Our group's automation workshop builds and looks after the packing equipment in several plants. We need a tape applicator: a taping head on a wheeled portal that stands over an existing conveyor and puts one strip of tape across each box.

1. Thirty machines a year, for at most EUR 9,000 each in parts and shop time.
2. The boxes are 320 mm wide and at least 200 mm high. Their tops lie 850 to 1000 mm above the floor, at one height for weeks on any one line, and they arrive up to 20 mm off line.
3. The strip runs over the top and at least 35 mm down both sides, pressed down along its whole length.
4. Tape is 48 mm wide on a 76 mm core, in rolls up to 250 mm across and 3 kg. Operators change rolls without tools.
5. Six boxes a minute, with the tape drawn at 500 mm/s and no loose loops. The conveyor can stop each box at the machine.
6. The conveyor is 600 mm wide over its side frames, which take M8 bolts. Its legs measure 400 mm over their outsides. Operators park the portal to within 25 mm, and must then be able to line the head up with the box, across and in height, without tools.
7. It passes doorways 1200 mm wide and 2000 mm high, takes at most 1900 mm across the conveyor, weighs under 180 kg and stands firm on uneven floors.
8. Supply is 220 V, 50 Hz, with at most 340 W of load, and air at 0.5 MPa.
9. One stop button takes away drive power and air force, and the head must not drop. Electrics follow IEC 60204-1.
10. The halls are dry, with cardboard dust.

We have welding, turning, sheet-metal work, sawing, milling and printing in house. Regular suppliers do castings, mouldings, extrusions, forgings, gears, grinding, heat treatment, coatings and rubber.

**Design reasoning**

**What one strip asks for**

The strip crosses the conveyor's direction, so a fixed tape head that boxes run through would need each box turned first. The box stands still and the head does the moving. Another way is to carry the roll along behind a pressing wheel, but that puts 3 kg of tape and the knife on the moving part. I draw the tape out over the box, lower it taut, cut it and roll it down.

The knife must stay beside the box. The blade stands 110 mm right of the right flank, so the strip is 320 + 110 + 40 = 470 mm long. The slide travels 499 mm.

**Drawing the tape without a loop**

A gripper reaches 11 mm over the tape's end and bites its full width. An air slide would have only two end positions, and a screw with a 10 mm lead would have to turn at 3000 rpm. I choose a toothed belt on a 20-tooth pulley of 5 mm pitch. That is 100 mm a turn, so 500 mm/s needs 300 rpm. The closed-loop stepper's 1.2 N m gives 75 N, and its 2 N m peak gives 125 N. In a steady draw, the reel's drag adds at most 0.2 N m / 0.038 m = 5 N of tape tension. Peeling the tape off its roll adds a pull that depends on the make, but most of the force is left for acceleration.

The beam is 40 x 50 mm aluminium box section with a 5 mm wall. With 100 N on the left wheel at the far end of travel, 546 mm beyond the beam's clamp, it bends 0.3 mm.

The reel must stop with the slide. A full roll has about 0.026 kg m² and turns at 4 rad/s. Stopping it in 0.8 s takes 0.13 N m, and the steel flange brings that to about 0.18. A spring of 39 N on a felt washer gives the 0.2 N m. Three leaf springs hold the core, so a roll pushes on and pulls off by hand.

The adhesive faces down. Below the tape it meets only ribs 1 mm wide, with a PTFE coat, on the anvil and the lower finger. The serrated blade pierces the taut tape and needs no counter-edge.

**Lowering and pressing by air**

The head drops 50 mm on two profile rails. Head and roll are estimated at 243 N. A 25 mm bore with a 10 mm rod would pull 206 N at 0.5 MPa, which is too little. The 32 mm bore with a 12 mm rod pulls 346 N.

Wheels, knife, clamp and hold-down use one family of 16 mm twin-rod cylinders, whose second rod keeps the tool from turning. Wheels and knife run at 0.2 MPa: 374 mm² x 0.2 = 75 N. The clamp, at full pressure, gives 201 N and the hold-down 187 N. I reckon their mountings for 240 N, and those of the wheels for 100 N.

The wheels have 175 mm stroke. The right one reaches 127 mm down the flank, past the end of the strip's 110 mm leg; with 150 mm from the same raised position it would reach only 102 and leave the last 8 mm unpressed. Its rim stops 127 + 36 = 163 mm below the box's top, so the lowest box leaves it 37 mm above the conveyor. Its squeeze against the flank is set with the cross handwheel.

Two guides bolt to the conveyor's side frames and push the box toward the middle with 245 N each. Drawn back, they leave 26 mm on each side of it.

**Hand settings instead of motors**

Boxes change seldom, and the price leaves no room for two more motor axes. Both settings use Tr16 x 4 screws. On the thread alone, raising some 30 kg takes about 0.5 N m, or 16 N at the 32 mm crank; friction in the guides comes on top. The thread holds itself, and star knobs lock both slides.

The carriage hangs on two 30 mm shafts with 910 mm of free span. If one shaft took the whole estimated 420 N, it would sag 0.8 mm; a 25 mm shaft would sag 1.6. The carriage runs on sealed ball blocks because of the dust. The height slide moves rarely and gets plain bronze bushes.

**A portal that rolls over the legs**

Each stand is welded from 80 x 60 x 2 mm steel tube. Eight castors carry 100 kg each, so three of them could hold the machine on a bad floor. Eight levelling feet then take over.

The head needs the box on its left, which pushes the portal off centre. The conveyor's middle must lie 35 to 85 mm left of the portal's. At 85 mm, a leg passes an inward-turned castor with 8 mm to spare.

**Thirty a year: cut, bend and mill**

Castings and moulds would not pay back at this volume. Large flat pieces are laser-cut from plate. Blocks are milled from 6061, with square outsides and holes from few sides. Rollers are turned, and the cabinet and screen box are bent steel sheet. Shafts are sawn from ready-ground bar, so only the blade has to be hardened and ground.

**Power, air and the stop**

The cabinet on the right base holds a 48 V supply for the motor and a 24 V supply for everything else. Two conduits feed the head, one for leads and one for air tubes. A drag chain in the front bar carries the leads of the slide's switches.

The stop button drops a safety relay, which cuts motor power, the dump valve and all coils. The 5/3 valves then vent the cylinders. A pilot-operated check valve traps air under the lift piston, so the head stays up.

**Assembly and service**

Weld and coat the stands. Build column, carriage and head as one bridge, hoist it on to the right stand, and roll the left stand under it. Cabinet, valves, screen and conduits follow. The knife guard comes off with two screws to reach the blade.

**Check against the brief**

The changes asked for below are not yet in the model that follows; those under 3, 7 and 9 hold up its release, and so do the sums under 1 and 8 and the questions under 2 and 6.

1. Volume and price: the processes suit thirty a year. The price is not costed; parts must be quoted and shop hours added up to show the EUR 9,000. Hand settings, the shared cylinder family and the absence of dies and moulds serve it.
2. Boxes: height met; the head suits tops from 823 to 1023 mm. Centring is to be tested: the guides' opening takes in 20 mm of error, but they have no stop at the middle and must be throttled to equal speed. A gripper fitting clears the top by only 8 mm, so bulging boxes may catch. How far do they bulge? If more, the fittings must move to the gripper's side.
3. Strip: length met on the right, with 110 mm. The left leg's 40 mm covers only 5 mm of centring error, so the strip must be drawn longer; the slide has 29 mm of travel left. On the flanks the wheels reach 127 mm for the 110 mm leg and 77 mm for the left one, but their squeeze varies with the box's place and width: it must be tried, and a sprung wheel mount worked out if it fails. Pressing is missed on the top: the last 38 mm before the right edge is laid taut but not rolled. That comes from keeping the knife beside the box. A pressing foot clear of the gripper's path must be worked out, which may cost another cylinder.
4. Tape: sizes met: the 75.5 x 50 mm hub takes the core, and a 250 mm roll clears the upper idler by 48 mm. The roll goes on and off by hand; feeding its end through the knife guard without tools is to be tested.
5. Rate: to be tested. The moves add up to about 7 s, leaving 3 s for valves and box change. The 500 mm/s is within the motor's force; the drag's small margin needs a trial with a full roll. The conveyor must be told when to stop and release the boxes, so the cabinet's front has an M12 socket wired to the PLC. What signal each conveyor takes is to be asked, and its lead made to suit.
6. Conveyor and setting: met, if the portal is parked off centre as above: the posts stand 910 mm apart, and the guides' 9 mm slots take the M8 bolts. The guides reach about 375 mm out from the side frames, between the posts, so they must be unbolted before the portal is rolled away. They must also clear the middle rails and the cabinet, which reach 560 mm above the floor, so tall boxes on a low conveyor may not suit. How low do the conveyors run? Rails and cabinet must stay below the guides there. At 4 mm a turn, 150 mm of height takes 38 turns.
7. Size: met, at about 1010 mm deep with the screen, 1753 mm high and 1693 mm across with castors turned out. For that, the carriage must not be run far to the left, where the beam sticks out beyond the stand. Mass: estimated at 167 kg with guides and a full roll, to be weighed once the changes are in. Standing firm: missed. The feet stand only 380 mm apart in depth, so a hard push high up rocks the portal on to its castors. They must move out past the castors, as far as a tipping sum asks and the doorway allows.
8. Supply: the two supplies are rated 100 + 240 = 340 W, but their losses come on top, so at full output they miss the limit. The real draw must be worked out from the loads and measured, and the driver's current cut if it is over. Air: met, as the lift pulls 346 N at 0.5 MPa against 243 N.
9. Stop: met in layout. Still to be tested are the holding time, whether the vented wheels and knife sink under their own weight, and the points of IEC 60204-1. The knife is guarded but for a 32 mm gap at the gripper, and wheels and pushers are open, so each line needs its own risk assessment. Each line also needs a standing enclosure with box tunnels, and doors whose switches act on the portal's safety relay; the cabinet still lacks a socket for them. The portal cannot carry it: its four sides, from middle to top rails, take 2 x (0.91 + 0.58) x 1.04 = 3.1 m² of 4 mm polycarbonate, or 15 kg before frames and tunnels, and 13 kg are left. Nothing holds the knife up when vented, which is a miss. It needs a spring; the seat for it on the tail rod must be worked out, and its force against weight and seals tried. Wheels that sink need check valves.
10. Dust: to be tested. An open fan would blow cardboard dust over the electrics, so fan and vents each have a filter mat. Its frame is glued to the steel sheet, and the mat pulls out by hand for regular cleaning. A gland closes the hole round the dump valve's lead. The mats slow the air, so the cabinet's heat must be tested with them.

design.py (build123d, millimetres) builds the pieces and their assembly, and ends with product, the parts list, where each made piece names the folder of its shop programs. Part 1 of 6:

FILE: design.py
"""Gantry tape applicator: a taping head on a wheeled portal that stands over a conveyor."""

import math
from dataclasses import dataclass

from build123d import *


O = Vector(0, 0, 0)
RIGHT, BACK, UP = Vector(1, 0, 0), Vector(0, 1, 0), Vector(0, 0, 1)
LEFT, FRONT, DOWN = -RIGHT, -BACK, -UP
CUT = Mode.SUBTRACT
CAP, BUTTON, GRUB, HEX = "ISO4762", "ISO7380", "ISO4026", "ISO4017"
PITCH = {3: 0.5, 4: 0.7, 5: 0.8, 6: 1, 8: 1.25, 10: 1.5, 12: 1.75}
CLEARANCE = {3: 3.4, 4: 4.5, 5: 5.5, 6: 6.6, 8: 9}
COUNTERBORE = {3: 6.5, 4: 8, 5: 10, 6: 11, 8: 15}
LEAD_IN = 0.5
PLAY = 0.05


@dataclass
class Screws:
    """One screwed joint. mouths: where the screws enter the tapped piece; grip: from there back to under the head."""

    m: int
    length: float
    way: Vector
    grip: float
    mouths: list
    head: str = CAP


@dataclass
class AirCylinder:
    """A block cylinder with its rods pointing down. ports: (point, outward, way of the tube)."""

    size: tuple
    stroke: float
    ports: list
    screws: Screws
    plate: float = 10
    sleeve: float = 0
    bore: float = 16
    rod: float = 8
    rods: tuple = (-12, 12)


def square(u, v, z=0):
    return [(a, b, z) for a in (-u / 2, u / 2) for b in (-v / 2, v / 2)]


# ---------------------------------------------------------------- sizes: stands (the right one; the left is it, turned round)
TUBE_W, TUBE_H, TUBE_WALL, TUBE_R = 80, 60, 2, 4
BASE_W, BASE_D, BASE_X, BASE_TOP = 510, 700, 570, 160
POST_X, STAND_TOP, MIDDLE_RAIL_TOP = 495, 1660, 560
BASE_UNDER = BASE_TOP - TUBE_H
CROSS_TUBE_L, SIDE_TUBE_L = BASE_W - TUBE_W, BASE_D - TUBE_W
POST_L, TOP_RAIL_L, MIDDLE_RAIL_L = STAND_TOP - BASE_TOP - TUBE_H / 2, BASE_D - TUBE_H, BASE_D - 2 * TUBE_H
CROSS_TUBE_AT = Vector(BASE_X, -SIDE_TUBE_L / 2, BASE_TOP - TUBE_H / 2)
OUTER_TUBE_AT = Vector(BASE_X + CROSS_TUBE_L / 2, 0, CROSS_TUBE_AT.Z)
INNER_TUBE_AT = Vector(BASE_X - CROSS_TUBE_L / 2, 0, CROSS_TUBE_AT.Z)
POST_AT = Vector(POST_X, -TOP_RAIL_L / 2, BASE_TOP)
POST_HOLES_Z = 1154
RIVET_NUT = (5, 7, 12)
POST_SCREWS = Screws(5, 16, BACK, 5, [(x, 0, z) for x, z, _ in square(38, 38)])
VENT_D = 4.2  # lets the air out of the welded tubes
TOP_PAD = (64, 500, 10)
CASTOR_PAD = (70, 70, 8)
CASTOR_SCREWS = Screws(6, 10, UP, 3, square(50, 50), HEX)
CASTOR_D, CASTOR_W, CASTOR_TRAIL = 75, 32, 24
CASTOR_H = BASE_UNDER - CASTOR_PAD[2]
CASTOR_SWIVELS = (-42, 90, -20, 90, 90, -82, 90, -88)
FOOT_PAD, FOOT_Y, FOOT_M, FOOT_D, FOOT_SOLE = (40, 40, 12), 190, 12, 76, 10

# ---------------------------------------------------------------- sizes: cross setting
LEAD_D, LEAD, JOURNAL_D, JOURNAL_FLAT = 16, 4, 12, 5  # Tr16 x 4
BEARING_6001, BEARING_688 = (12, 28, 8), (8, 16, 5)
SEAT_6001, SEAT_688 = ((d - tight, width) for (_, d, width), tight in ((BEARING_6001, 0.02), (BEARING_688, 0.01)))  # N7
LEAD_PASS_D, NUT_D, NUT_HOLES = 20, 25, 25
NUT_SCREWS = Screws(4, 16, DOWN, 8, square(NUT_HOLES, NUT_HOLES))
END_FLOAT = 1  # between a lead screw's shoulder and its second bearing, so that the two are not clamped against each other
CROSS_SPAN, CROSS_SHAFT_D, CROSS_SHAFT_Y, CROSS_Z = 1000, 30, 165, 1695
END_BLOCK, SHAFT_SEAT_L = (45, 390, 55), 30
END_BLOCK_AT = Vector(CROSS_SPAN / 2 - END_BLOCK[0], 0, CROSS_Z)
CROSS_SHAFT_L = 2 * (END_BLOCK_AT.X + SHAFT_SEAT_L)
PAD_TOP = STAND_TOP + TOP_PAD[2]
END_SCREWS = Screws(8, 55, DOWN, 46, [(478, y, PAD_TOP) for y in (-120, -50, 50, 120)])
SHAFT_SCREWS = Screws(8, 20, LEFT, 6, [(CROSS_SHAFT_L / 2, y, CROSS_Z) for y in (-CROSS_SHAFT_Y, CROSS_SHAFT_Y)])  # draw the shafts onto the floors of their seats
CROSS_COLLAR, CROSS_COLLAR_X = (CROSS_SHAFT_D, 46, 16), 425
CROSS_COLLAR_GRUB = Screws(8, 8, FRONT, 0, [(0, CROSS_COLLAR[1] / 2, CROSS_COLLAR[2] / 2)], GRUB)
HANDWHEEL_D, HANDWHEEL_X = 104, -540
HANDWHEEL_GRUB = Screws(6, 8, DOWN, 0, [(HANDWHEEL_X - 8, 0, CROSS_Z + 13)], GRUB)
PILLOW = (140, 78, 59.5)  # SC30LUU
CARRIAGE_AT = Vector(146, 0, CROSS_Z + 30)
CARRIAGE_T, CARRIAGE_TAB = 20, 110
PILLOW_SCREWS = Screws(8, 35, DOWN, CARRIAGE_T, square(110, 58))
NUT_BRACKET = (15, 60, 60)
NUT_BRACKET_AT = Vector(CARRIAGE_AT.X - CARRIAGE_TAB + NUT_BRACKET[0], 0, CROSS_Z)
NUT_BRACKET_SCREWS = Screws(6, 30, DOWN, CARRIAGE_T, [(NUT_BRACKET_AT.X - NUT_BRACKET[0] / 2, y, CARRIAGE_AT.Z) for y in (-22, 22)])
LOCK_M, LOCK_L, LOCK_KNOB = 6, 25, (28, 13)
LOCK_BLOCK, LOCK_BLOCK_AT = (16, 50, 74), Vector(CARRIAGE_AT.X + PILLOW[0] / 2, CROSS_SHAFT_Y, CROSS_Z)
LOCK_BLOCK_SCREWS = Screws(5, 20, LEFT, 10, [(LOCK_BLOCK_AT.X, CROSS_SHAFT_Y + y, CARRIAGE_AT.Z + CARRIAGE_T / 2) for y in (-14, 14)])
CROSS_RANGE = (-END_BLOCK_AT.X - CARRIAGE_AT.X + CARRIAGE_TAB, CROSS_COLLAR_X - CARRIAGE_AT.X - PILLOW[0] / 2)

# ---------------------------------------------------------------- sizes: height setting
COLUMN_X, COLUMN_Y = CARRIAGE_AT.X, 100
UPRIGHT_D, UPRIGHT_L, UPRIGHT_GAP = 25, 715, 144
UPRIGHTS = [(-UPRIGHT_GAP / 2, 0, 0), (UPRIGHT_GAP / 2, 0, 0)]
COLUMN_W, COLUMN_T, SHAFT_HEAD_H, TIE_PLATE_T = 192, 48, 50, 12
SHAFT_HEAD_AT = Vector(COLUMN_X, COLUMN_Y, CARRIAGE_AT.Z)
TIE_PLATE_AT = SHAFT_HEAD_AT + DOWN * UPRIGHT_L
SHAFT_HEAD_SCREWS = Screws(8, 25, DOWN, 11, [SHAFT_HEAD_AT + RIGHT * x for x in (-38, 38)])
UPRIGHT_TOP_SCREWS = Screws(8, 25, DOWN, 11, [SHAFT_HEAD_AT + p for p in UPRIGHTS])
TIE_SCREWS = Screws(8, 25, UP, TIE_PLATE_T, [TIE_PLATE_AT + p for p in UPRIGHTS])
CRANK_R, CRANK_W, CRANK_T, CRANK_ANGLE = 32, 26, 10, 144
CRANK_AT = TIE_PLATE_AT + DOWN * (TIE_PLATE_T + 2 * END_FLOAT)
CRANK_GRUB = Screws(5, 8, RIGHT, 0, [(-CRANK_W / 2, 0, -CRANK_T / 2)], GRUB)
HEIGHT_RANGE = (-185, 15)  # at its top, with the head lifted, the wheels' tail rods pass 7 under the stands' top rails
SLIDE_BLOCK_H, BUSH_D, BUSH_HEAD_D, LONG_BUSH_HEAD, SHORT_BUSH_HEAD, BUSH_PRESS = 30, 32, 38, 36, 17, 0.05
UPPER_BLOCK_AT = Vector(COLUMN_X, COLUMN_Y, 1368)
STAY_T, STAY_AT, STAY_TIE_Z = 6, UPPER_BLOCK_AT + (-UPRIGHT_GAP / 2, COLUMN_T / 2, 0), 1465
STAY_OUTLINE = [(-11, -26, 2), (52, -26, 2), (52, -4, 2), (11, -4, 5), (11, 110, 5), (-11, 110, 5)]
STAY_SCREWS = Screws(6, 16, FRONT, STAY_T, [STAY_AT + (x, 0, -15) for x in (24, 42)])
LOWER_BLOCK_AT = TIE_PLATE_AT + UP * (SHORT_BUSH_HEAD + SLIDE_BLOCK_H - HEIGHT_RANGE[0])  # its bushes land on the tie plate
HEIGHT_COLLAR, HEIGHT_COLLAR_AT = (LEAD_D, 28, 12), LOWER_BLOCK_AT + UP * HEIGHT_RANGE[1]  # the upper stop, on the lead screw
HEIGHT_COLLAR_GRUB = Screws(6, 6, FRONT, 0, [(0, HEIGHT_COLLAR[1] / 2, HEIGHT_COLLAR[2] / 2)], GRUB)

# ---------------------------------------------------------------- sizes: head lift
PLATE_T, ROD_GAP = 10, 2
RAIL_W, RAIL_H, RAIL_PITCH, GUIDE_H, GUIDE_L, GUIDE_HOLES = 15, 10, 40, 16, 59, 25  # MGN15H
LIFT_RAIL_L, LIFT_RAIL_X, LIFT_GUIDE_Z = 270, (110, 200), (1180, 1268)
RAIL_PLATE_AT = Vector(96, PLATE_T + GUIDE_H, UPPER_BLOCK_AT.Z)
RAIL_PLATE_T, RAIL_LAND = 12, 1.5
RAIL_PLATE_BACK = RAIL_PLATE_AT.Y + RAIL_PLATE_T
LIFT_RAIL_Z = RAIL_PLATE_AT.Z - LIFT_RAIL_L / 2
LIFT_RAIL_SCREWS = Screws(3, 12, BACK, 5.5, [(x, RAIL_PLATE_AT.Y, LIFT_RAIL_Z + RAIL_PITCH * k) for x in LIFT_RAIL_X for k in range(-3, 4)])
LIFT_GUIDE_SCREWS = Screws(3, 10, BACK, 6.5, [(x + u, PLATE_T, z + v) for x in LIFT_RAIL_X for z in LIFT_GUIDE_Z for u, v, _ in square(GUIDE_HOLES, GUIDE_HOLES)])
UPPER_BLOCK_SCREWS = Screws(5, 16, BACK, 6, [(x, RAIL_PLATE_BACK, UPPER_BLOCK_AT.Z - 24) for x in (*LIFT_RAIL_X, 230)])
LOWER_BLOCK_SCREWS = Screws(5, 16, BACK, 6, [(x, RAIL_PLATE_BACK, LOWER_BLOCK_AT.Z - 22) for x in (*LIFT_RAIL_X, 230)])
LIFT_HOLES_X, LIFT_ROWS_Z = (-21, 21), (35, 58, 81)  # the top row is spare
LIFT = AirCylinder((56, 46, 74), 50, [((28, 0, z), RIGHT, BACK) for z in (10, 66)], Screws(5, 55, FRONT, 46, [(x, -23, z) for x in LIFT_HOLES_X for z in LIFT_ROWS_Z[:2]]), plate=0, sleeve=32, bore=32, rod=12, rods=(0,))
LIFT_AT = Vector(150, RAIL_PLATE_BACK + LIFT.size[1] / 2, 1249)
PILOT_OUT = 27  # the pilot sockets on the cylinder's two fittings
SLEEVE_PASS_D = 32
LUG, LUG_HEEL, LUG_ROOM = (36, 64, 12), (13, 40), 4
LUG_AT = Vector(LIFT_AT.X, PLATE_T, LIFT_AT.Z - ROD_GAP - LUG[2])
LUG_SCREWS = Screws(5, 12, BACK, 4.5, [LUG_AT + (x, 0, LUG_HEEL[1] / 2 + z) for x, z, _ in square(20, 26)])
LIFT_ROD_SCREW = Screws(8, 16, UP, 7, [LIFT_AT + DOWN * ROD_GAP], BUTTON)

# ---------------------------------------------------------------- sizes: main plate, reel and idlers
TAPE_Y, TAPE_Z = -37, 1054
REEL_AT = Vector(272, 0, 1285)
MAIN_OUTLINE = [(-77, 1135, 2), (24, 1135, 6), (24, 1032, 2), (288, 1032, 140), (288, 1300, 14), (-77, 1300, 2)]
MAIN_WINDOW = [(-38, 1160, 5), (20, 1160, 5), (20, 1209, 5), (-38, 1209, 5)]
SPARE_HOLES_X, SPARE_SLOT_X, SPARE_ROWS_Z = (-13, 2), -35, (1236, 1276)
LEAD_HOLE_D, LEAD_HOLE_AT = 20, Vector(156, 0, 1148)
MULTICORE_D, P_CLIP_T, P_CLIP_AT = 9, 1.2, Vector(22, PLATE_T, 1290)
P_CLIP_SCREW = Screws(4, 6, FRONT, P_CLIP_T, [P_CLIP_AT + LEFT * 11], BUTTON)
SPINDLE_SCREW = Screws(8, 20, FRONT, PLATE_T, [REEL_AT])
SPINDLE_FOOT, SPINDLE_COLLAR_D, SPINDLE_THREAD, SPINDLE_L = (24, 6), 16, 58, 82
HUB_D, HUB_BACK, HUB_L, HUB_RECESS, HUB_BORE = 75.5, 12, 50, (46, 14), 22  # takes a 76 (3 inch) tape core
HUB_FLOOR = HUB_BACK + HUB_L - HUB_RECESS[1]
ROLL = (76, 124, 48)
HUB_SLOT_R, HUB_SLOT_CORNER, HUB_SLOT_ANGLES = 34.5, 3.5, (60, 180, 300)
LEAF_W, LEAF_T, LEAF_BEND_R, LEAF_FREE = 8, 0.8, 4, 3.5  # each leaf is bent 3.5 degrees further than it sits, and presses on the core with 14 N
LEAF_PATH = [(HUB_SLOT_R, HUB_L - 2), (HUB_SLOT_R, 37), (ROLL[0] / 2 - LEAF_T, 11), (HUB_SLOT_R + 1, 2)]
LEAF_SCREW = Screws(3, 6, LEFT, LEAF_T, [(HUB_SLOT_R, 0, 41)], BUTTON)
FLANGE_D, FLANGE_T, FLANGE_DISC_D, FLANGE_BORE, BLADE_SPAN, REEL_ANGLE = 300, 3, 120, 32, 58, 82
FLANGE_SCREWS = Screws(4, 10, UP, FLANGE_T, [(RIGHT * 25).rotate(Axis.Z, a) for a in (0, 120, 240)], BUTTON)
DRAG_D, FELT_BORE, FELT_T, DRAG_DISC_T = 42, 30, 2, 3
SPRING_WIRE, SPRING_D, SPRING_COILS, SPRING_FREE, SPRING_FITTED = 1.6, 18, 3, 20, 12  # 39 N, 0.2 N m of drag
IDLERS = [Vector(208, 0, 1110), Vector(135, 0, 1068)]
IDLER_D, IDLER_L, IDLER_BACK, ROLLER_BORE, PIN_FOOT, RING_SHOULDER_D = 26, 52, 11, 13, (14, 9), 10
IDLER_SCREWS = Screws(5, 16, FRONT, PLATE_T, IDLERS)
CLIP_GROOVE_D, CLIP_GROOVE_W, CLIP_T = 6, 0.75, 0.7  # DIN 6799 6
SENSOR = (22, 12, 30)
SENSOR_SCREWS = Screws(3, 16, BACK, SENSOR[1], [(0, 0, -10), (0, 0, 10)])
STRIP, STRIP_ANGLE, STRIP_AT, STRIP_SENSOR = (18, 5, 84), -30, Vector(168, 0, 1052), Vector(20, -5, -6)
STRIP_SCREWS = Screws(4, 12, BACK, STRIP[1], [STRIP_AT + (UP * s).rotate(Axis.Y, STRIP_ANGLE) for s in (14, 32)], BUTTON)
SENSOR_SPACER = (3.2, 6, 9)  # brings the tape sensor's lens under the tape
TAPE_SENSOR_SCREWS = Screws(3, 25, BACK, SENSOR[1] + SENSOR_SPACER[2], SENSOR_SCREWS.mouths)

# ---------------------------------------------------------------- sizes: tape slide
BEAM_L, BEAM_W, BEAM_H, BEAM_WALL = 778, 40, 50, 5
BEAM_AT = Vector(33, 54, 1185)
BEAM_LEFT, BEAM_FRONT, BEAM_BACK = BEAM_AT.X - BEAM_L, BEAM_AT.Y - BEAM_W / 2, BEAM_AT.Y + BEAM_W / 2
BEAM_TOP, BEAM_UNDER = BEAM_AT.Z + BEAM_H / 2, BEAM_AT.Z - BEAM_H / 2
BELT_W, BELT_T, BELT_Y, BELT_PITCH, PULLEY_TEETH, PULLEY_D = 25, 1.75, 40, 5, 20, 30.7
BELT_FRONT = BELT_Y - PULLEY_D / 2 - BELT_T
BEAM_BLOCK, BEAM_BLOCK_LIP = (104, BEAM_BACK - PLATE_T, 25), 6
BEAM_BLOCK_AT = Vector(-23, PLATE_T, BEAM_TOP)
BEAM_BLOCK_SCREWS = Screws(6, 16, BACK, 3.5, [(BEAM_BLOCK_AT.X + x, PLATE_T, BEAM_AT.Z + z) for x, z, _ in square(58, BEAM_H + BEAM_BLOCK[2])])
BEAM_BOLTS = Screws(6, 110, DOWN, BEAM_H + 2 * BEAM_BLOCK[2], [(BEAM_BLOCK_AT.X + x, BEAM_AT.Y - 8, BEAM_UNDER - BEAM_BLOCK[2]) for x in (-43, 43)])
HOUSING, HOUSING_POCKET, POCKET_R, BEARING_FLANGE = (60, 62, BEAM_H), (50, 40, 34), 6.5, (18, 1.1)
HOUSING_Y = BEAM_BACK - HOUSING[1] / 2
DRIVE_AT = Vector(BEAM_AT.X + HOUSING[0] / 2, BELT_Y, BEAM_AT.Z)
RETURN_AT = Vector(BEAM_LEFT - HOUSING[0] / 2, BELT_Y, BEAM_AT.Z)
HOME_SENSOR_AT = RETURN_AT + (21, BEAM_BACK - HOUSING[1] - BELT_Y, -4)
STRAP = (30, 6, 30)
STRAPS_AT = [Vector(x, BEAM_BACK, BEAM_AT.Z) for x in (BEAM_AT.X, BEAM_LEFT)]
STRAP_SCREWS = Screws(5, 12, FRONT, STRAP[1], [(x, 0, z) for x, z, _ in square(16, 14)], BUTTON)
PULLEY_SHAFT_END, PULLEY_FLAT, PULLEY_FLAT_L, DRIVE_SHAFT_TOP = 28, 3.5, 12, 89
PULLEY_GRUB = Screws(4, 8, RIGHT, -2, [(-PULLEY_FLAT - 10, 0, 0)], GRUB)
MOTOR_W, MOTOR_L, MOTOR_HOLES, MOTOR_PILOT = 57, 100, 47.14, 38.1  # NEMA 23
STOOL_W, STOOL_H, STOOL_BORE, COUPLING_Z = 56, 87, 25, 75
DOWEL, DOWELS_X = (4, 8), (-20, 20)  # keep the motor in line with the drive shaft
MOTOR_SCREWS = Screws(5, 100, DOWN, STOOL_H + 5, square(MOTOR_HOLES, MOTOR_HOLES, BEAM_H / 2))
SLIDE_RAIL_L, SLIDE_RAIL_AT = 630, Vector(-412, BEAM_AT.Y, BEAM_TOP)
SLIDE_RAIL_SCREWS = Screws(3, 10, DOWN, 5.5, [SLIDE_RAIL_AT + RIGHT * RAIL_PITCH * (k - 7.5) for k in range(16)])
SADDLE, SADDLE_GUIDES_X = (120, 62, 12), (-30, 30)
SADDLE_AT = Vector(-334, BEAM_AT.Y, BEAM_TOP + GUIDE_H)
SADDLE_SCREWS = Screws(3, 12, DOWN, 8.5, [SADDLE_AT + RIGHT * x + p for x in SADDLE_GUIDES_X for p in square(GUIDE_HOLES, GUIDE_HOLES)])
BUFFER_D, BUFFER_L, BUFFER_Y = 16, 10, 20
STOP = (14, HOUSING[1], 30)
STOPS_X = (BEAM_LEFT + STOP[0] / 2, -85)
STOP_SCREWS = Screws(5, 30, DOWN, 24, [(x, BEAM_AT.Y + y, BEAM_TOP) for x in STOPS_X for y in (-9, 9)])
SLIDE_RANGE = tuple(x - SADDLE_AT.X + side * (STOP[0] / 2 + BUFFER_L + SADDLE[0] / 2) for x, side in zip(STOPS_X, (1, -1)))
SLIDE_SPEED, STOP_RAMP = 500, 0.8  # the draw slows to rest over so many seconds, in which the drag stops a full roll
SLIDE_PLATE_AT = Vector(SADDLE_AT.X, 0, BEAM_AT.Z)
SLIDE_OUTLINE = [(-393, 1248, 2), (-366, 1248, 5), (-366, 1062, 2), (-284, 1062, 2), (-284, 1334, 2), (-370, 1334, 2), (-393, 1310, 2)]
SLIDE_PLATE_SCREWS = Screws(5, 16, BACK, 4.5, [(x, PLATE_T, SADDLE_AT.Z + SADDLE[2] / 2) for x in (-354, -298)])
BELT_CLAMP, BELT_KEEPER_T, TOOTH_GROOVE, KEEPER_TEETH = (36, BELT_FRONT - PLATE_T, 46), 6, (3.3, 2.2), 7
BELT_CLAMP_AT, TENSION_GAP = Vector(-346, BELT_FRONT, BEAM_AT.Z), 10
TENSIONER_AT = BELT_CLAMP_AT + LEFT * (BELT_CLAMP[0] + TENSION_GAP)
BELT_L = BELT_PITCH * (PULLEY_TEETH + round((2 * (DRIVE_AT.X - RETURN_AT.X) - TENSION_GAP) / BELT_PITCH))
KEEPER_HOLES = [(x, BELT_T, z) for x, z, _ in square(22, 36)]
BELT_SCREWS = Screws(3, 25, BACK, 20, [BELT_CLAMP_AT + p for p in KEEPER_HOLES])
TENSIONER_SCREWS = Screws(3, 16, BACK, 11, [TENSIONER_AT + p for p in KEEPER_HOLES])
DRAW_SCREWS = Screws(4, 50, RIGHT, 31 + TENSION_GAP, [BELT_CLAMP_AT + (-BELT_CLAMP[0] / 2, -6, z) for z in (-7, 7)])
JUNCTION_BOX, JUNCTION_AT, PLUG_L = (86, 24, 52), Vector(-218, BEAM_BACK, 1204), 22
JUNCTION_SCREWS = Screws(5, 30, FRONT, JUNCTION_BOX[1], [(JUNCTION_AT.X + x, BEAM_BACK, BEAM_AT.Z) for x in (-31, 31)])
SOCKETS = [Vector(13 * (k - 2.5), JUNCTION_BOX[1], z) for z in (-2, 15) for k in range(6)]  # IEC 61076-2-104 M8
MOTOR_SOCKETS = [Vector(-MOTOR_W / 2, y, 15) for y in (-9, 9)]  # IEC 61076-2-101 M12
MOTOR_AT = DRIVE_AT + UP * (BEAM_H / 2 + STOOL_H)
LEAD_PLATE_T, LEAD_PLATE_AT, TIE_SLOTS = 5, Vector(-130, BEAM_BACK, BEAM_AT.Z), [(20, 0, z) for z in (30, 44)]
LEAD_PLATE_OUTLINE = [(-42, -61, 2), (-10, -61, 2), (-10, -9, 5), (42, -9, 2), (42, 51, 2), (-42, 51, 2)]
LEAD_PLATE_SCREWS = Screws(5, 10, FRONT, LEAD_PLATE_T, [LEAD_PLATE_AT + RIGHT * x for x in (-25, 25)], BUTTON)
PART_SENSOR_AT = LEAD_PLATE_AT + (-26, LEAD_PLATE_T, -44)  # looks down on the work

# ---------------------------------------------------------------- sizes: gripper (x from its rear face)
GRIPPER, GRIPPER_AT, JAW_STROKE, JAW_FACE, PINION_D = (73, 26, 42), Vector(-345, -88, TAPE_Z), 5, 20, 6
GRIPPER_PORTS = [((10, 6, -GRIPPER[2] / 2), DOWN, LEFT), ((28, -6, -GRIPPER[2] / 2), DOWN, LEFT)]
GRIPPER_ARM_OUTLINE = [(-14, -24, 2), (30, -24, 2), (88, 10), (88, 82), (20, 82, 2), (-14, 40, 2)]
GRIPPER_ARM_SCREWS = Screws(5, 20, FRONT, PLATE_T, [(GRIPPER_AT.X - PLATE_T / 2, 0, z) for z in (1080, 1120)])
GRIPPER_SCREWS = Screws(5, 16, RIGHT, PLATE_T, [GRIPPER_AT + UP * z for z in (-14, 14)])
FINGER_TRAVEL = JAW_STROKE - 1  # the fingers meet before the jaws run out of stroke
FINGER_TIP, FINGER_PAD, FINGER_PAD_Y = 210, (10, 50, 1.5), TAPE_Y - GRIPPER_AT.Y  # they bite the tape's whole width, 11 deep
FINGER_FACE, RIB_W = FINGER_TRAVEL + FINGER_PAD[2], 1  # the adhesive meets nothing but the crests of ribs
FINGER_SIDE = [(85, JAW_FACE), (104, JAW_FACE), (104, FINGER_FACE), (FINGER_TIP, FINGER_FACE), (FINGER_TIP, 10), (FINGER_TIP - 3, 13), (113, 13), (113, 23), (106, 30), (85, 30)]
FINGER_PLAN = [(85, -10), (192, -10, 6), (192, 25, 5.5), (FINGER_TIP, 25), (FINGER_TIP, 77), (176, 77, 6), (176, 10, 6.5), (85, 10)]
FINGER_SCREWS = Screws(3, 12, DOWN, 6.5, [(x, 0, JAW_FACE) for x in (90, 99)])
GRIPPER_GUARD = (84, 1.5, 50)
GRIPPER_GUARD_SCREWS = Screws(3, 6, BACK, GRIPPER_GUARD[1], [GRIPPER_AT + (x, -GRIPPER[1] / 2, 0) for x in (12, 62)], BUTTON)


# ---------------------------------------------------------------- sizes: wheels, knife, clamp and hold-down
def flank_screws(length, way, grip, top):
    return Screws(4, length, way, grip, [(-14 * way.X, y, z) for y in (-21, 21) for z in (6, top)])


ROLLER = AirCylinder((28, 54, 211), 175, [((14, -12, 10), RIGHT, UP), ((14, 12, 191), RIGHT, UP)], flank_screws(16, RIGHT, PLATE_T, 116), plate=16, sleeve=20)
KNIFE = AirCylinder((28, 54, 80), 30, [((6, -27, 10), FRONT, UP), ((-6, -27, 46), FRONT, UP)], flank_screws(16, LEFT, PLATE_T, 74), sleeve=64)
CLAMP = AirCylinder((28, 54, 40), 10, [((14, -12, z), RIGHT, BACK) for z in (10, 26)], flank_screws(12, RIGHT, 5.5, 34))
HOLD = AirCylinder((28, 54, 76), 50, [((14, 6, 10), RIGHT, BACK), ((14, 9, 66), RIGHT, UP)], Screws(3, 40, RIGHT, 35, [(16, y, 43.5) for y in (-23.5, 23.5)]), sleeve=46)
TOOL_HOLES = [(0, -10, 0), (0, 10, 0)]
PRESS_AT, FOLLOW_AT = Vector(-52, TAPE_Y, 1168), Vector(-298, TAPE_Y, 1168)
BRACKET_UNDER, PRESS_BRACKET_H, FOLLOW_BRACKET_H = 8, 138, 164
BRACKET_SCREWS = Screws(5, 20, FRONT, PLATE_T, [(-ROLLER.size[0] / 2 - PLATE_T / 2, -TAPE_Y, z) for z in (20, 102)])
WHEEL_D, WHEEL_W, CORE_D, WHEEL_AXLE = 72, 50, 40, Vector(4, 0, -44)
FORK_T, FORK_GAP, FORK_X, FORK_NOSE_R = 3, 52, (-10, 14), 10
FORK_PATH = [(s * (FORK_GAP / 2 + FORK_T), z) for s, z in ((1, WHEEL_AXLE.Z - FORK_NOSE_R), (1, 0), (-1, 0), (-1, WHEEL_AXLE.Z - FORK_NOSE_R))]
FORK_SCREWS = Screws(4, 10, UP, FORK_T, TOOL_HOLES, BUTTON)
AXLE_SCREW = Screws(4, 8, DOWN, FORK_T, [(0, 0, FORK_GAP / 2)], BUTTON)
KNIFE_AT = Vector(38, TAPE_Y, 1168)
KNIFE_LEG_X = KNIFE_AT.X + KNIFE.size[0] / 2
CLAMP_AT = Vector(KNIFE_LEG_X + PLATE_T + CLAMP.size[0] / 2, TAPE_Y, 1090)
KNIFE_BASE, KNIFE_BASE_AT = (78, PLATE_T, 66), Vector(89, 0, 1195)
KNIFE_BOSS, KNIFE_BOSS_AT = (30, 2, 12), Vector(4, -PLATE_T, -3)
KNIFE_BASE_SCREWS = Screws(5, 16, BACK, PLATE_T, [(x, 0, z) for x in (86, 112) for z in (1172, 1218)], BUTTON)
KNIFE_LEG_SCREWS = Screws(5, 16, FRONT, 4.5, [(KNIFE_LEG_X + PLATE_T / 2, -PLATE_T, z) for z in (1186, 1218)])
HOLDER, HOLDER_FLANGE, HOLDER_WEB = (22, 54, 44), 8, 7.5
HOLDER_AT = KNIFE_AT + (-12, 0, -ROD_GAP - KNIFE.plate)
HOLDER_SCREWS = Screws(4, 16, UP, HOLDER_FLANGE, [(KNIFE_AT.X, TAPE_Y + y, HOLDER_AT.Z) for _, y, _ in TOOL_HOLES])
BLADE, BLADE_TEETH, TOOTH_H, BLADE_BEVEL = (56, 57, 1.5), 8, 3.5, 30
BLADE_AT, BLADE_ROOM = Vector(HOLDER_AT.X, TAPE_Y, 1072), 1  # it cuts in the free, taut tape, and nothing comes nearer to its faces than this
BLADE_SCREWS = Screws(4, 8, RIGHT, BLADE[2], [BLADE_AT + (0, y, BLADE[1] - 9) for y in (-18, 18)], BUTTON)
STRIPPER, STRIPPER_AT = (20, 66, 11), Vector(BLADE_AT.X + BLADE_ROOM, 0, BLADE_AT.Z - 3)  # the teeth park 3 deep in the slit between it and the guard
STRIPPER_SCREWS = Screws(4, 20, FRONT, PLATE_T, [STRIPPER_AT + (x, 0, STRIPPER[2] / 2) for x in (5, 15)])
ANVIL, ANVIL_RIB_H = (72, 66, 14), 1.5
ANVIL_AT = Vector(GRIPPER_AT.X + FINGER_TIP + SLIDE_RANGE[1] + 2, 0, TAPE_Z - 1)  # its crests lie under the tape's line, so that the draw peels the tape off them
ANVIL_RIBS_X = (ANVIL_AT.X + RIB_W / 2, CLAMP_AT.X - 7, CLAMP_AT.X + 7)
ANVIL_SCREWS = Screws(5, 20, FRONT, PLATE_T, [ANVIL_AT + (x, 0, -ANVIL_RIB_H - ANVIL[2] / 2) for x in (14, 58)])
CLAMP_PAD, CLAMP_FACING_T = (24, 54, 14), 2
CLAMP_TRAVEL = CLAMP_AT.Z - ROD_GAP - CLAMP.plate - CLAMP_PAD[2] - CLAMP_FACING_T - ANVIL_AT.Z  # the facing meets the ribs with stroke to spare
CLAMP_PAD_SCREWS = Screws(4, 16, UP, 9, TOOL_HOLES)
GUARD_T, GUARD_H, GUARD_W, GUARD_D, GUARD_MOUTH, GUARD_FOOT_H = 1.5, 97, 96, 72, 21, 54
GUARD_AT = Vector(BLADE_AT.X - BLADE[2] - BLADE_ROOM - GUARD_T, 0, 1037)  # its left wall stands beside the blade
GUARD_PATH = [(0, -2), (0, -GUARD_D), (GUARD_W, -GUARD_D), (GUARD_W, -GUARD_T), (GUARD_W + 20, -GUARD_T)]
GUARD_SCREWS = Screws(4, 10, BACK, GUARD_T, [(130, 0, z) for z in (1094, 1122)], BUTTON)
CLAMP_TUBE_SLOT, CLAMP_TUBES_AT = (32, 16), Vector(98, 0, 1108)
BAR_L, BAR_W, BAR_H = 880, 38, 25
BAR_AT, TROUGH = Vector(125, -159, BEAM_UNDER + BAR_H / 2), (20, 13)
CHAIN_W, CHAIN_H, CHAIN_WALL, CHAIN_PITCH, CHAIN_R, CHAIN_LINKS = 17, 15, 2, 20, 38, 26
CHAIN_AT = Vector(75, BAR_AT.Y - 6, BAR_AT.Z + BAR_H / 2 - TROUGH[1])
CHAIN_SCREWS = Screws(3, 6, DOWN, CHAIN_WALL, [(x - CHAIN_PITCH / 2, 0, 0) for x in (-3.5, 3.5)], BUTTON)
CHAIN_ARM_W, CHAIN_ARM_T, CHAIN_ARM_AT = 24, 3, Vector(-343, 0, CHAIN_AT.Z + 2 * CHAIN_R + CHAIN_H)
CHAIN_ARM_PATH = [(0, -22), (0, CHAIN_ARM_T), (CHAIN_AT.Y - CHAIN_W / 2, CHAIN_ARM_T)]
CHAIN_ARM_SCREWS = Screws(4, 10, BACK, CHAIN_ARM_T, [CHAIN_ARM_AT + (x, 0, -15) for x in (-5.5, 5.5)], BUTTON)
CHAIN_END_AT = CHAIN_ARM_AT + (6, CHAIN_AT.Y, 0)
T_SLOT_MOUTH, T_SLOT_LIP, T_SLOT_W, T_SLOT_DEPTH = 5, 2, 8, 7.5
ARM_W, ARMS_X, ARM_ROOT, ARM_END = 38, (BEAM_LEFT + 19, 107), 25, BAR_AT.Y - BAR_W / 2
RIGHT_ARM_SIDE = [(0, 0), (ARM_END, 0), (ARM_END, -PLATE_T), (ARM_END + BAR_W, -PLATE_T, 20), (-60, -ARM_ROOT), (0, -ARM_ROOT)]  # deep where it takes the hold-down's moment
BAR_SCREWS = Screws(5, 20, UP, PLATE_T, [(x + u, BAR_AT.Y, BEAM_UNDER) for x in ARMS_X for u in (-10, 10)], BUTTON)
LEFT_ARM_SCREWS = Screws(5, 16, UP, PLATE_T, [(ARMS_X[0] + u, BEAM_AT.Y + v, BEAM_UNDER) for u, v, _ in square(20, 20)])
RIGHT_ARM_SCREWS = Screws(5, 16, FRONT, 4.5, [(ARMS_X[1] + u, 0, BEAM_UNDER - ARM_ROOT / 2 + v) for u, v, _ in square(20, 14)])
HOLD_AT = Vector(-133, BAR_AT.Y + BAR_W / 2 + HOLD.size[0] / 2, 1129)
HOLD_PLACE = Pos(HOLD_AT) * Rot(0, 0, -90)
HOLD_GUARD_T, HOLD_GUARD_OUTLINE = 5, [(-195, 1123, 2), (-94, 1123, 2), (-94, 1160, 3), (-78, 1160, 2), (-78, 1225, 2), (-131, 1225, 2), (-163, 1193, 2), (-163, 1160, 3), (-195, 1160, 2)]
HOLD_YOKE, HOLD_PAD = (24, 88, 8), (28, 88, 6)
YOKE_SCREWS = Screws(4, 12, UP, 5, TOOL_HOLES, BUTTON)
STEM_D, STEMS_Y, PAD_SETTING = 8, (-35, 35), 60  # the pad is let down on its stems to suit the work
STEM_L = HOLD_YOKE[2] + PAD_SETTING
STEM_GRUBS = Screws(4, 8, LEFT, 0, [(HOLD_YOKE[0] / 2, y, -HOLD_YOKE[2] / 2) for y in STEMS_Y], GRUB)
STEM_STOPS = Screws(5, 8, DOWN, 0, [(0, y, STEM_L) for y in STEMS_Y], BUTTON)
HOLD_PAD_SCREWS = Screws(5, 10, UP, 3, [(0, y, 0) for y in STEMS_Y], BUTTON)

# ---------------------------------------------------------------- sizes: the work, a box that is taped over its top and down both flanks
WORK_W, WORK_Z, LEFT_LEG = 320, 1008, 40  # its top passes under the lifted gripper; the lowered head lays the taut tape on it
WORK_RIGHT = PRESS_AT.X + WHEEL_AXLE.X - WHEEL_D / 2  # the press wheel runs down this flank, so knife and column stay beside the work

# ---------------------------------------------------------------- sizes: screen (from the lower front edge of its box)
SCREEN_AT, SCREEN_W, SCREEN_H, SCREEN_T = Vector(-512, -510, 1306), 236, 241, 1.5
SCREEN_DEPTH, SCREEN_CREASE, CHIN_ANGLE, BACK_ANGLE, SCREEN_LIP = 132, 57, 7, 9, 22
CHIN_WAY, BACK_WAY = UP.rotate(Axis.X, CHIN_ANGLE), UP.rotate(Axis.X, BACK_ANGLE)
SCREEN_BACK_L = SCREEN_H / BACK_WAY.Z
CHIN_FOOT = BACK * SCREEN_CREASE * math.tan(math.radians(CHIN_ANGLE))
SCREEN_PATH = [(p.Y, p.Z) for p in (BACK * SCREEN_DEPTH + BACK_WAY * (SCREEN_BACK_L - SCREEN_LIP), BACK * SCREEN_DEPTH + BACK_WAY * SCREEN_BACK_L, UP * SCREEN_H, UP * SCREEN_CREASE, CHIN_FOOT, BACK * SCREEN_DEPTH, BACK * SCREEN_DEPTH + BACK_WAY * SCREEN_LIP)]
SCREEN_BACK = Plane(BACK * SCREEN_DEPTH + BACK_WAY * SCREEN_BACK_L / 2, x_dir=LEFT, z_dir=BACK.rotate(Axis.X, BACK_ANGLE))
SCREEN_COVER_HOLES = square(190, SCREEN_BACK_L - 28)
SCREEN_COVER_SCREWS = Screws(4, 8, -SCREEN_BACK.z_dir, SCREEN_T, [SCREEN_BACK.from_local_coords(p) for p in SCREEN_COVER_HOLES], BUTTON)
PANEL, PANEL_CUTOUT, PANEL_DEPTH, PANEL_Z = (215, 6, 161), (197, 143), 30, 150
PANEL_SCREWS = Screws(4, 8, FRONT, 2, [(x, PANEL_DEPTH, z) for x, z, _ in square(176, 90)])
BUTTON_HOLE, BUTTON_WAY = 22.5, FRONT.rotate(Axis.X, CHIN_ANGLE)  # IEC 60947-5-1 D22
BUTTONS_AT = [CHIN_FOOT + CHIN_WAY * 30 + RIGHT * x for x in (-69, 69)]
SWIVEL_Y, SWIVEL_D, SWIVEL_WALL, SWIVEL_HOLES, CONDUIT_HOLE = 70, 40, 3, 38, 32
SHELF_AT = Vector(SCREEN_AT.X, SCREEN_AT.Y + SWIVEL_Y, 1186)
SHELF_T, SHELF_W, SHELF_FOOT, GUSSET = 5, 70, (60, 5, 64), (64, 56)
SWIVEL_L = SCREEN_AT.Z - SHELF_AT.Z
SHELF_SCREWS = Screws(4, 16, DOWN, 10, square(SWIVEL_HOLES, SWIVEL_HOLES))
PINCH_SCREW = Screws(5, 25, RIGHT, 16, [(1, -31, 23)])
SCREEN_SCREWS = Screws(4, 16, UP, 10 + SCREEN_T, [(x, y + SWIVEL_Y, SCREEN_T) for x, y, _ in SHELF_SCREWS.mouths])

# ---------------------------------------------------------------- sizes: cabinet (from the foot of its inner wall)
CABINET_AT, CABINET_W, CABINET_H, CABINET_T, CABINET_LIP = Vector(545, 0, BASE_TOP), 275, 398, 1.2, 25
CABINET_END = BASE_D / 2
CABINET_PATH = [(CABINET_W, CABINET_END - CABINET_LIP), (CABINET_W, CABINET_END), (0, CABINET_END), (0, -CABINET_END), (CABINET_W, -CABINET_END), (CABINET_W, CABINET_LIP - CABINET_END)]
LID_PATH = [(0, 0), (CABINET_W, 0), (CABINET_W, CABINET_LIP)]
CABINET_SCREWS = Screws(5, 12, DOWN, CABINET_T, [(x, y, BASE_TOP) for x in (610, 802) for y in (-SIDE_TUBE_L / 2, SIDE_TUBE_L / 2)])
ISOLATOR_AT, LAMP_AT, FAN_AT, MAINS_AT, CONDUIT_AT, SIGNAL_AT = (Vector(x, -CABINET_END, z) for x, z in ((198, 327), (198, 248), (150, 81), (52, 52), (68, 329), (142, 329)))
REAR_CONDUIT_AT = Vector(60, CABINET_END, 100)
REAR_GLAND_AT, DUMP_GLAND_AT = (Vector(x, CABINET_END, 329) for x in (160, 30))
CONDUIT_GLAND_M, CABLE_GLAND_M = 32, 16
FAN_W, FAN_T, FAN_HOLES, FAN_OPENING = 80, 25, 71.5, 76
FAN_SCREWS = Screws(4, 12, BACK, 1.6 + CABINET_T, [FAN_AT + (x, CABINET_T, z) for x, z, _ in square(FAN_HOLES, FAN_HOLES)], BUTTON)
VENTS_AT, VENT, VENT_PITCH, VENT_COUNT = Vector(150, CABINET_END, 220), (90, 5), 12, 8
AIR_FILTER, AIR_FILTER_POCKET = (110, 110, 8), (94, 94, 5)  # fits over all the vents, and over the fan's guard with its screws
DOOR_SCREWS = Screws(4, 8, LEFT, CABINET_T, [(CABINET_W, y, z) for y in (14 - CABINET_END, CABINET_END - 14) for z in (40, CABINET_H / 2, CABINET_H - 40)], BUTTON)
CLINCH_HOLE, STANDOFF_HOLE, STANDOFF_L = 5.4, 7.1, 10
BACKPLATE, BACKPLATE_AT = (3, 520, 340), Vector(STANDOFF_L, 0, 200)
TRAY_X = STANDOFF_L + BACKPLATE[0]
BACKPLATE_SCREWS = Screws(5, 10, LEFT, BACKPLATE[0], [BACKPLATE_AT + (0, y, z) for y, z, _ in square(496, 280)])
DIN_L, DIN_Y, DIN_Z, DUCT_Z = 380, -40, (305, 145), (230, 55)  # EN 60715 top-hat rail 35 x 7.5
TRAY_SCREWS = Screws(3, 6, LEFT, 1, [(TRAY_X, DIN_Y + y, z) for z in DIN_Z + DUCT_Z for y in (-180, 180)], BUTTON)
DRIVER, DRIVER_AT = (76, 34, 100), Vector(TRAY_X, 200, 300)
DRIVER_SCREWS = Screws(3, 8, LEFT, 3, [DRIVER_AT + UP * z for z in (-56, 56)])
PLUG_AT = Vector(960, -502, 15)
EARTH_AT, DOOR_EARTH_AT, EARTH_LUG = Vector(0, -300, 70), Vector(CABINET_W + CABINET_T, -280, 70), (5.3, 10, 1.8)
DEVICES = {  # depth, width, height, y, rail
    "PLC": (62, 115, 90, 80, 0),
    "Safety relay": (110, 22.5, 96, -10, 0),
    "Contactor": (75, 45, 77, -60, 0),
    "Terminal strip": (42, 104, 48, -155, 0),
    "Breaker": (70, 36, 82, -190, 1),
    "Mains filter": (60, 45, 85, -135, 1),
    "Control supply": (100, 40, 90, -70, 1),
    "Motor supply": (114, 63, 125, 10, 1),
}

# ---------------------------------------------------------------- sizes: valves
VALVE_PLATE, VALVE_PLATE_AT = (92, 194, 10), Vector(351, 253, BASE_TOP)
VALVE_PLATE_SCREWS = Screws(5, 20, DOWN, VALVE_PLATE[2], [(326, y, BASE_TOP) for y in (170, 310)], BUTTON)
HOSE_D, SMALL_HOSE_D = 6, 4
VALVE_HOSES = 3 * [HOSE_D] + 5 * [SMALL_HOSE_D]  # both wheels and the side guides; lift, knife, clamp, hold-down and gripper
VALVE_PITCH, VALVE_PORTS_X, MANIFOLD_AT = 19, (-8, 10), Vector(367, 258, BASE_TOP + VALVE_PLATE[2])
VALVES_Y = [VALVE_PITCH * (k - (len(VALVE_HOSES) - 1) / 2) for k in range(len(VALVE_HOSES))]
AIR_MODULE = (40, 40, 26)  # filter regulator and dump valve, side by side behind the right rear post
MANIFOLD_SCREWS = Screws(4, 30, DOWN, 21, [MANIFOLD_AT + BACK * y for y in (-82, 82)])

# ---------------------------------------------------------------- sizes: side guides (from the foot of the cylinder's end plate)
CARD_T = 4
LEFT_CARD = [(-637, -255), (-450, -286), (-450, -305), (-299, -305), (-224, 131), (-250, 160), (-568, 218)]
RIGHT_CARD = [(304, -282), (467, -282), (542, 85), (542, 153), (335, 153), (335, 90), (283, 86)]
SIDE_GUIDES = [Pos(-420, -232, BASE_TOP + CARD_T) * Rot(0, 0, -2), Pos(408, -240, BASE_TOP + CARD_T) * Rot(0, 0, -1.5)]
SIDE_W, SIDE_L, SIDE_H, SIDE_END_T, SIDE_AXIS, SIDE_STROKE = 76, 250, 140, 12, 70, 50
SIDE_AXES = [guide * Pos(0, 0, SIDE_AXIS) for guide in SIDE_GUIDES]
SIDE_ROD_D, SIDE_RODS_Z, SIDE_ROD_START, PUSHER_Y = 16, (SIDE_AXIS - 39, SIDE_AXIS + 39), -58, 355
SIDE_NOSE_M, BALL_BUSH_D, PLAIN_BUSH_D = 22, 28, 20
DECK_T, DECK_HOLES_X, SIDE_SPARE_HOLES = 10, (-30, -10, 10, 30), square(60, 90)
DECK_SCREWS = Screws(4, 20, BACK, SIDE_END_T, [(x, SIDE_END_T, z) for x in DECK_HOLES_X for z in (DECK_T / 2, SIDE_H - DECK_T / 2)], BUTTON)
BALL_BUSH_SCREWS = Screws(4, 12, BACK, 3, [(x, 0, z + v) for z in SIDE_RODS_Z for x, v, _ in square(26.87, 26.87)], BUTTON)  # LMK16UU, pitch circle 38
SIDE_TOP = (80, 264, 12)
SIDE_TOP_SCREWS = Screws(6, 20, DOWN, SIDE_TOP[2], [(x, y, SIDE_H) for x in (-25, 25) for y in (38, SIDE_L - 38)])
MOUNT, MOUNT_SLOT, MOUNT_SLOT_X = (126, 10, 120), (84, 9), 52  # two M8 bolts hold it to the conveyor
MOUNT_SCREWS = Screws(5, 16, FRONT, 4.5, [(-25, SIDE_TOP[1], SIDE_H + 6), (25, SIDE_TOP[1], SIDE_H + 6), (0, SIDE_TOP[1], SIDE_H + 44)])
RIB_OUTLINE = [(0, 0), (0, 50), (-130, 40), (-190, 22), (-190, 0)]
RIB_AT = Vector(0, SIDE_TOP[1], SIDE_H + SIDE_TOP[2])
RIB_SCREWS = Screws(5, 16, UP, 6, [RIB_AT + FRONT * y for y in (40, 160)])
CROSSHEAD, CROSSHEAD_Y = (30, 16, 106), 44
CROSSHEAD_GRUBS = Screws(6, 6, LEFT, -1, [(CROSSHEAD[0] / 2, CROSSHEAD_Y + CROSSHEAD[1] / 2, z) for z in SIDE_RODS_Z], GRUB)
CROSSHEAD_SCREW = Screws(6, 25, FRONT, CROSSHEAD[1], [(0, CROSSHEAD_Y, SIDE_AXIS)])
PUSHER_X, PUSHER_H = (-15, 125), 120
PUSHER_SCREWS = Screws(6, 16, FRONT, 3.5, [(0, PUSHER_Y, z) for z in SIDE_RODS_Z])
NOSE_D, NOSE_FLAT, NOSE_X = 25, 10, 112
NOSE_SCREWS = Screws(5, 20, BACK, PLATE_T, [(NOSE_X, PUSHER_Y + PLATE_T, SIDE_AXIS + z) for z in (-28, 28)], BUTTON)
SIDE_PORTS = [((0, -86, 0), FRONT, DOWN), ((-15, -12, 0), LEFT, FRONT)]


# ================================================================ features
def facing(point, way):
    return Plane(Vector(point), z_dir=way).location


def block(size, at=O, align="000", mode=Mode.ADD):
    """A box. align, for x, y and z: + it grows from at, - it ends there, 0 it is centred."""
    with Locations(Vector(at)):
        Box(*size, align=tuple({"+": Align.MIN, "0": Align.CENTER, "-": Align.MAX}[a] for a in align), mode=mode)

def rod(d, length, at=O, way=UP, mode=Mode.ADD):
    with Locations(facing(at, way)):
        Cylinder(d / 2, length, align=(Align.CENTER, Align.CENTER, Align.MIN), mode=mode)


def taper(d0, d1, length, at=O, way=UP, mode=Mode.ADD):
    with Locations(facing(at, way)):
        Cone(d0 / 2, d1 / 2, length, align=(Align.CENTER, Align.CENTER, Align.MIN), mode=mode)


def hexagon(across, length, at=O, way=UP, mode=Mode.ADD):
    with BuildSketch(Plane(Vector(at), z_dir=way)) as section:
        RegularPolygon(across / 2, 6, major_radius=False)
    extrude(section.sketch, length, dir=way, mode=mode)


def hole(d, depth, at=O, way=DOWN):
    rod(d, depth, at, way, CUT)


def seat(d, depth, at=O, way=DOWN):
    """A fitting bore with a lead-in."""
    hole(d, depth, at, way)
    taper(d + 2 * LEAD_IN, d, LEAD_IN, at, way, CUT)


def outline(points, plane=Plane.XY):
    """A sketch through corners (u, v) or (u, v, radius)."""
    with BuildSketch(plane) as shape:
        Polygon(*[p[:2] for p in points], align=None)
        for u, v, radius in (p for p in points if len(p) == 3):
            fillet(shape.vertices().sort_by_distance((u, v, 0))[0], radius)
    return shape.sketch


def prism(points, length, plane=Plane.XY, mode=Mode.ADD):
    extrude(outline(points, plane), length, dir=plane.z_dir, mode=mode)


def rounded(w, h, radius, length, plane=Plane.XY, mode=Mode.ADD):
    with BuildSketch(plane) as shape:
        RectangleRounded(w, h, radius)
    extrude(shape.sketch, length, dir=plane.z_dir, mode=mode)


def slot(length, width, depth, at, way, along):
    with BuildSketch(Plane(Vector(at), x_dir=along, z_dir=way)) as shape:
        SlotOverall(length, width)
    extrude(shape.sketch, depth, dir=way, mode=CUT)


def turned(points):
    """Revolves corners (diameter, z) about Z."""
    revolve(outline([(d / 2, z) for d, z in points], Plane.XZ), Axis.Z)


def folded(path, t, width, plane=Plane.XY, radius=None):
    """Sheet that lies left of the path; the inner radius at each corner is one thickness, unless it is given."""
    points, inner = [Vector(*p) for p in path], radius or t
    ways = [(b - a).normalized() for a, b in zip(points, points[1:])]
    near, far = [], []
    for p, before, after in zip(points, ways[:1] + ways, ways + ways[-1:]):
        q = p + UP.cross(before + after) * t / (1 + before.dot(after))
        turn = before.cross(after).Z
        radii = ((), ()) if abs(turn) < 1e-6 else ((inner + t,), (inner,)) if turn > 0 else ((inner,), (inner + t,))
        near.append((p.X, p.Y, *radii[0]))
        far.append((q.X, q.Y, *radii[1]))
    prism(near + far[::-1], width, plane)


def pass_holes(screws, origin=O, sunk=0):
    """Clearance holes, with counterbores if the heads are sunk. origin: where the piece stands among the screws."""
    for mouth in screws.mouths:
        under_head = Vector(mouth) - origin - screws.way * screws.grip
        hole(CLEARANCE[screws.m], screws.grip, under_head, screws.way)
        if sunk:
            hole(COUNTERBORE[screws.m], sunk, under_head, -screws.way)


def tapped(m, length, at, way):
    """A blind hole for that length of screw: tapped two pitches further, and drilled two more."""
    hole(m, length + 2 * PITCH[m], at, way)
    hole(round(m - PITCH[m], 1), length + 4 * PITCH[m], at, way)


def tap_holes(screws, origin=O, through=0):
    for mouth in screws.mouths:
        if through:
            hole(screws.m, through, Vector(mouth) - origin, screws.way)
        else:
            tapped(screws.m, screws.length - screws.grip, Vector(mouth) - origin, screws.way)


def rivet_holes(screws, origin, through=TUBE_WALL):
    for mouth in screws.mouths:
        hole(RIVET_NUT[1], through, Vector(mouth) - origin, screws.way)


def about(points, origin):
    """Corners (x, z) in the machine, as seen from a piece's origin."""
    return [(x - origin.X, z - origin.Z, *radius) for x, z, *radius in points]


# ================================================================ stands
def frame_tube(length, plane):
    """80 x 60 tube along the plane's normal, with stock for a mitre at each end."""
    start = plane.offset(-length / 2 - TUBE_W)
    rounded(TUBE_W, TUBE_H, TUBE_R, length + 2 * TUBE_W, start)
    rounded(TUBE_W - 2 * TUBE_WALL, TUBE_H - 2 * TUBE_WALL, TUBE_R - TUBE_WALL, length + 2 * TUBE_W, start, CUT)


def mitres(length, plane):
    """Cuts both ends at 45 degrees; the short side is toward the plane's y."""
    a, b = length / 2, TUBE_H
    prism([(-a - b, -b), (a + b, -b), (a - b, b), (b - a, b)], 2 * TUBE_W, plane.offset(-TUBE_W), Mode.INTERSECT)


def make_cross_tube():
    with BuildPart() as tube:
        frame_tube(CROSS_TUBE_L, Plane.YZ)
        mitres(CROSS_TUBE_L, Plane.XY)
        rivet_holes(CABINET_SCREWS, CROSS_TUBE_AT, through=TUBE_H)
    return tube.part


def make_outer_tube():
    with BuildPart() as tube:
        frame_tube(SIDE_TUBE_L, Plane.XZ)
        mitres(SIDE_TUBE_L, Plane(O, x_dir=BACK, z_dir=UP))
        rivet_holes(CABINET_SCREWS, OUTER_TUBE_AT)
        for y in (-FOOT_Y, FOOT_Y):
            hole(FOOT_M + 2, TUBE_WALL, (0, y, -TUBE_H / 2), UP)
    return tube.part


def make_inner_tube():
    with BuildPart() as tube:
        frame_tube(SIDE_TUBE_L, Plane.XZ)
        mitres(SIDE_TUBE_L, Plane(O, x_dir=FRONT, z_dir=UP))
        rivet_holes(VALVE_PLATE_SCREWS, INNER_TUBE_AT)
        for y in (-FOOT_Y, FOOT_Y):
            hole(FOOT_M + 2, TUBE_WALL, (0, y, -TUBE_H / 2), UP)
    return tube.part


def make_post():
    with BuildPart() as tube:
        frame_tube(POST_L, Plane.XY.offset(POST_L / 2))
        split(bisect_by=Plane.XY)
        split(bisect_by=Plane((0, 0, POST_L), z_dir=FRONT + DOWN))
        rivet_holes(POST_SCREWS, Vector(0, TUBE_H / 2, BASE_TOP - POST_HOLES_Z))
    return tube.part


def make_top_rail():
    with BuildPart() as tube:
        frame_tube(TOP_RAIL_L, Plane.XZ)
        mitres(TOP_RAIL_L, Plane(O, x_dir=BACK, z_dir=LEFT))
    return tube.part


def make_middle_rail():
    with BuildPart() as tube:
        frame_tube(MIDDLE_RAIL_L, Plane.XZ)
        block((2 * TUBE_W, MIDDLE_RAIL_L, 2 * TUBE_H), mode=Mode.INTERSECT)
        hole(VENT_D, TUBE_WALL, (0, 0, -TUBE_H / 2), UP)
    return tube.part


def make_top_pad():
    with BuildPart() as pad:
        rounded(*TOP_PAD[:2], 3, TOP_PAD[2])
        tap_holes(END_SCREWS, Vector(POST_X, 0, STAND_TOP), through=TOP_PAD[2])
    return pad.part
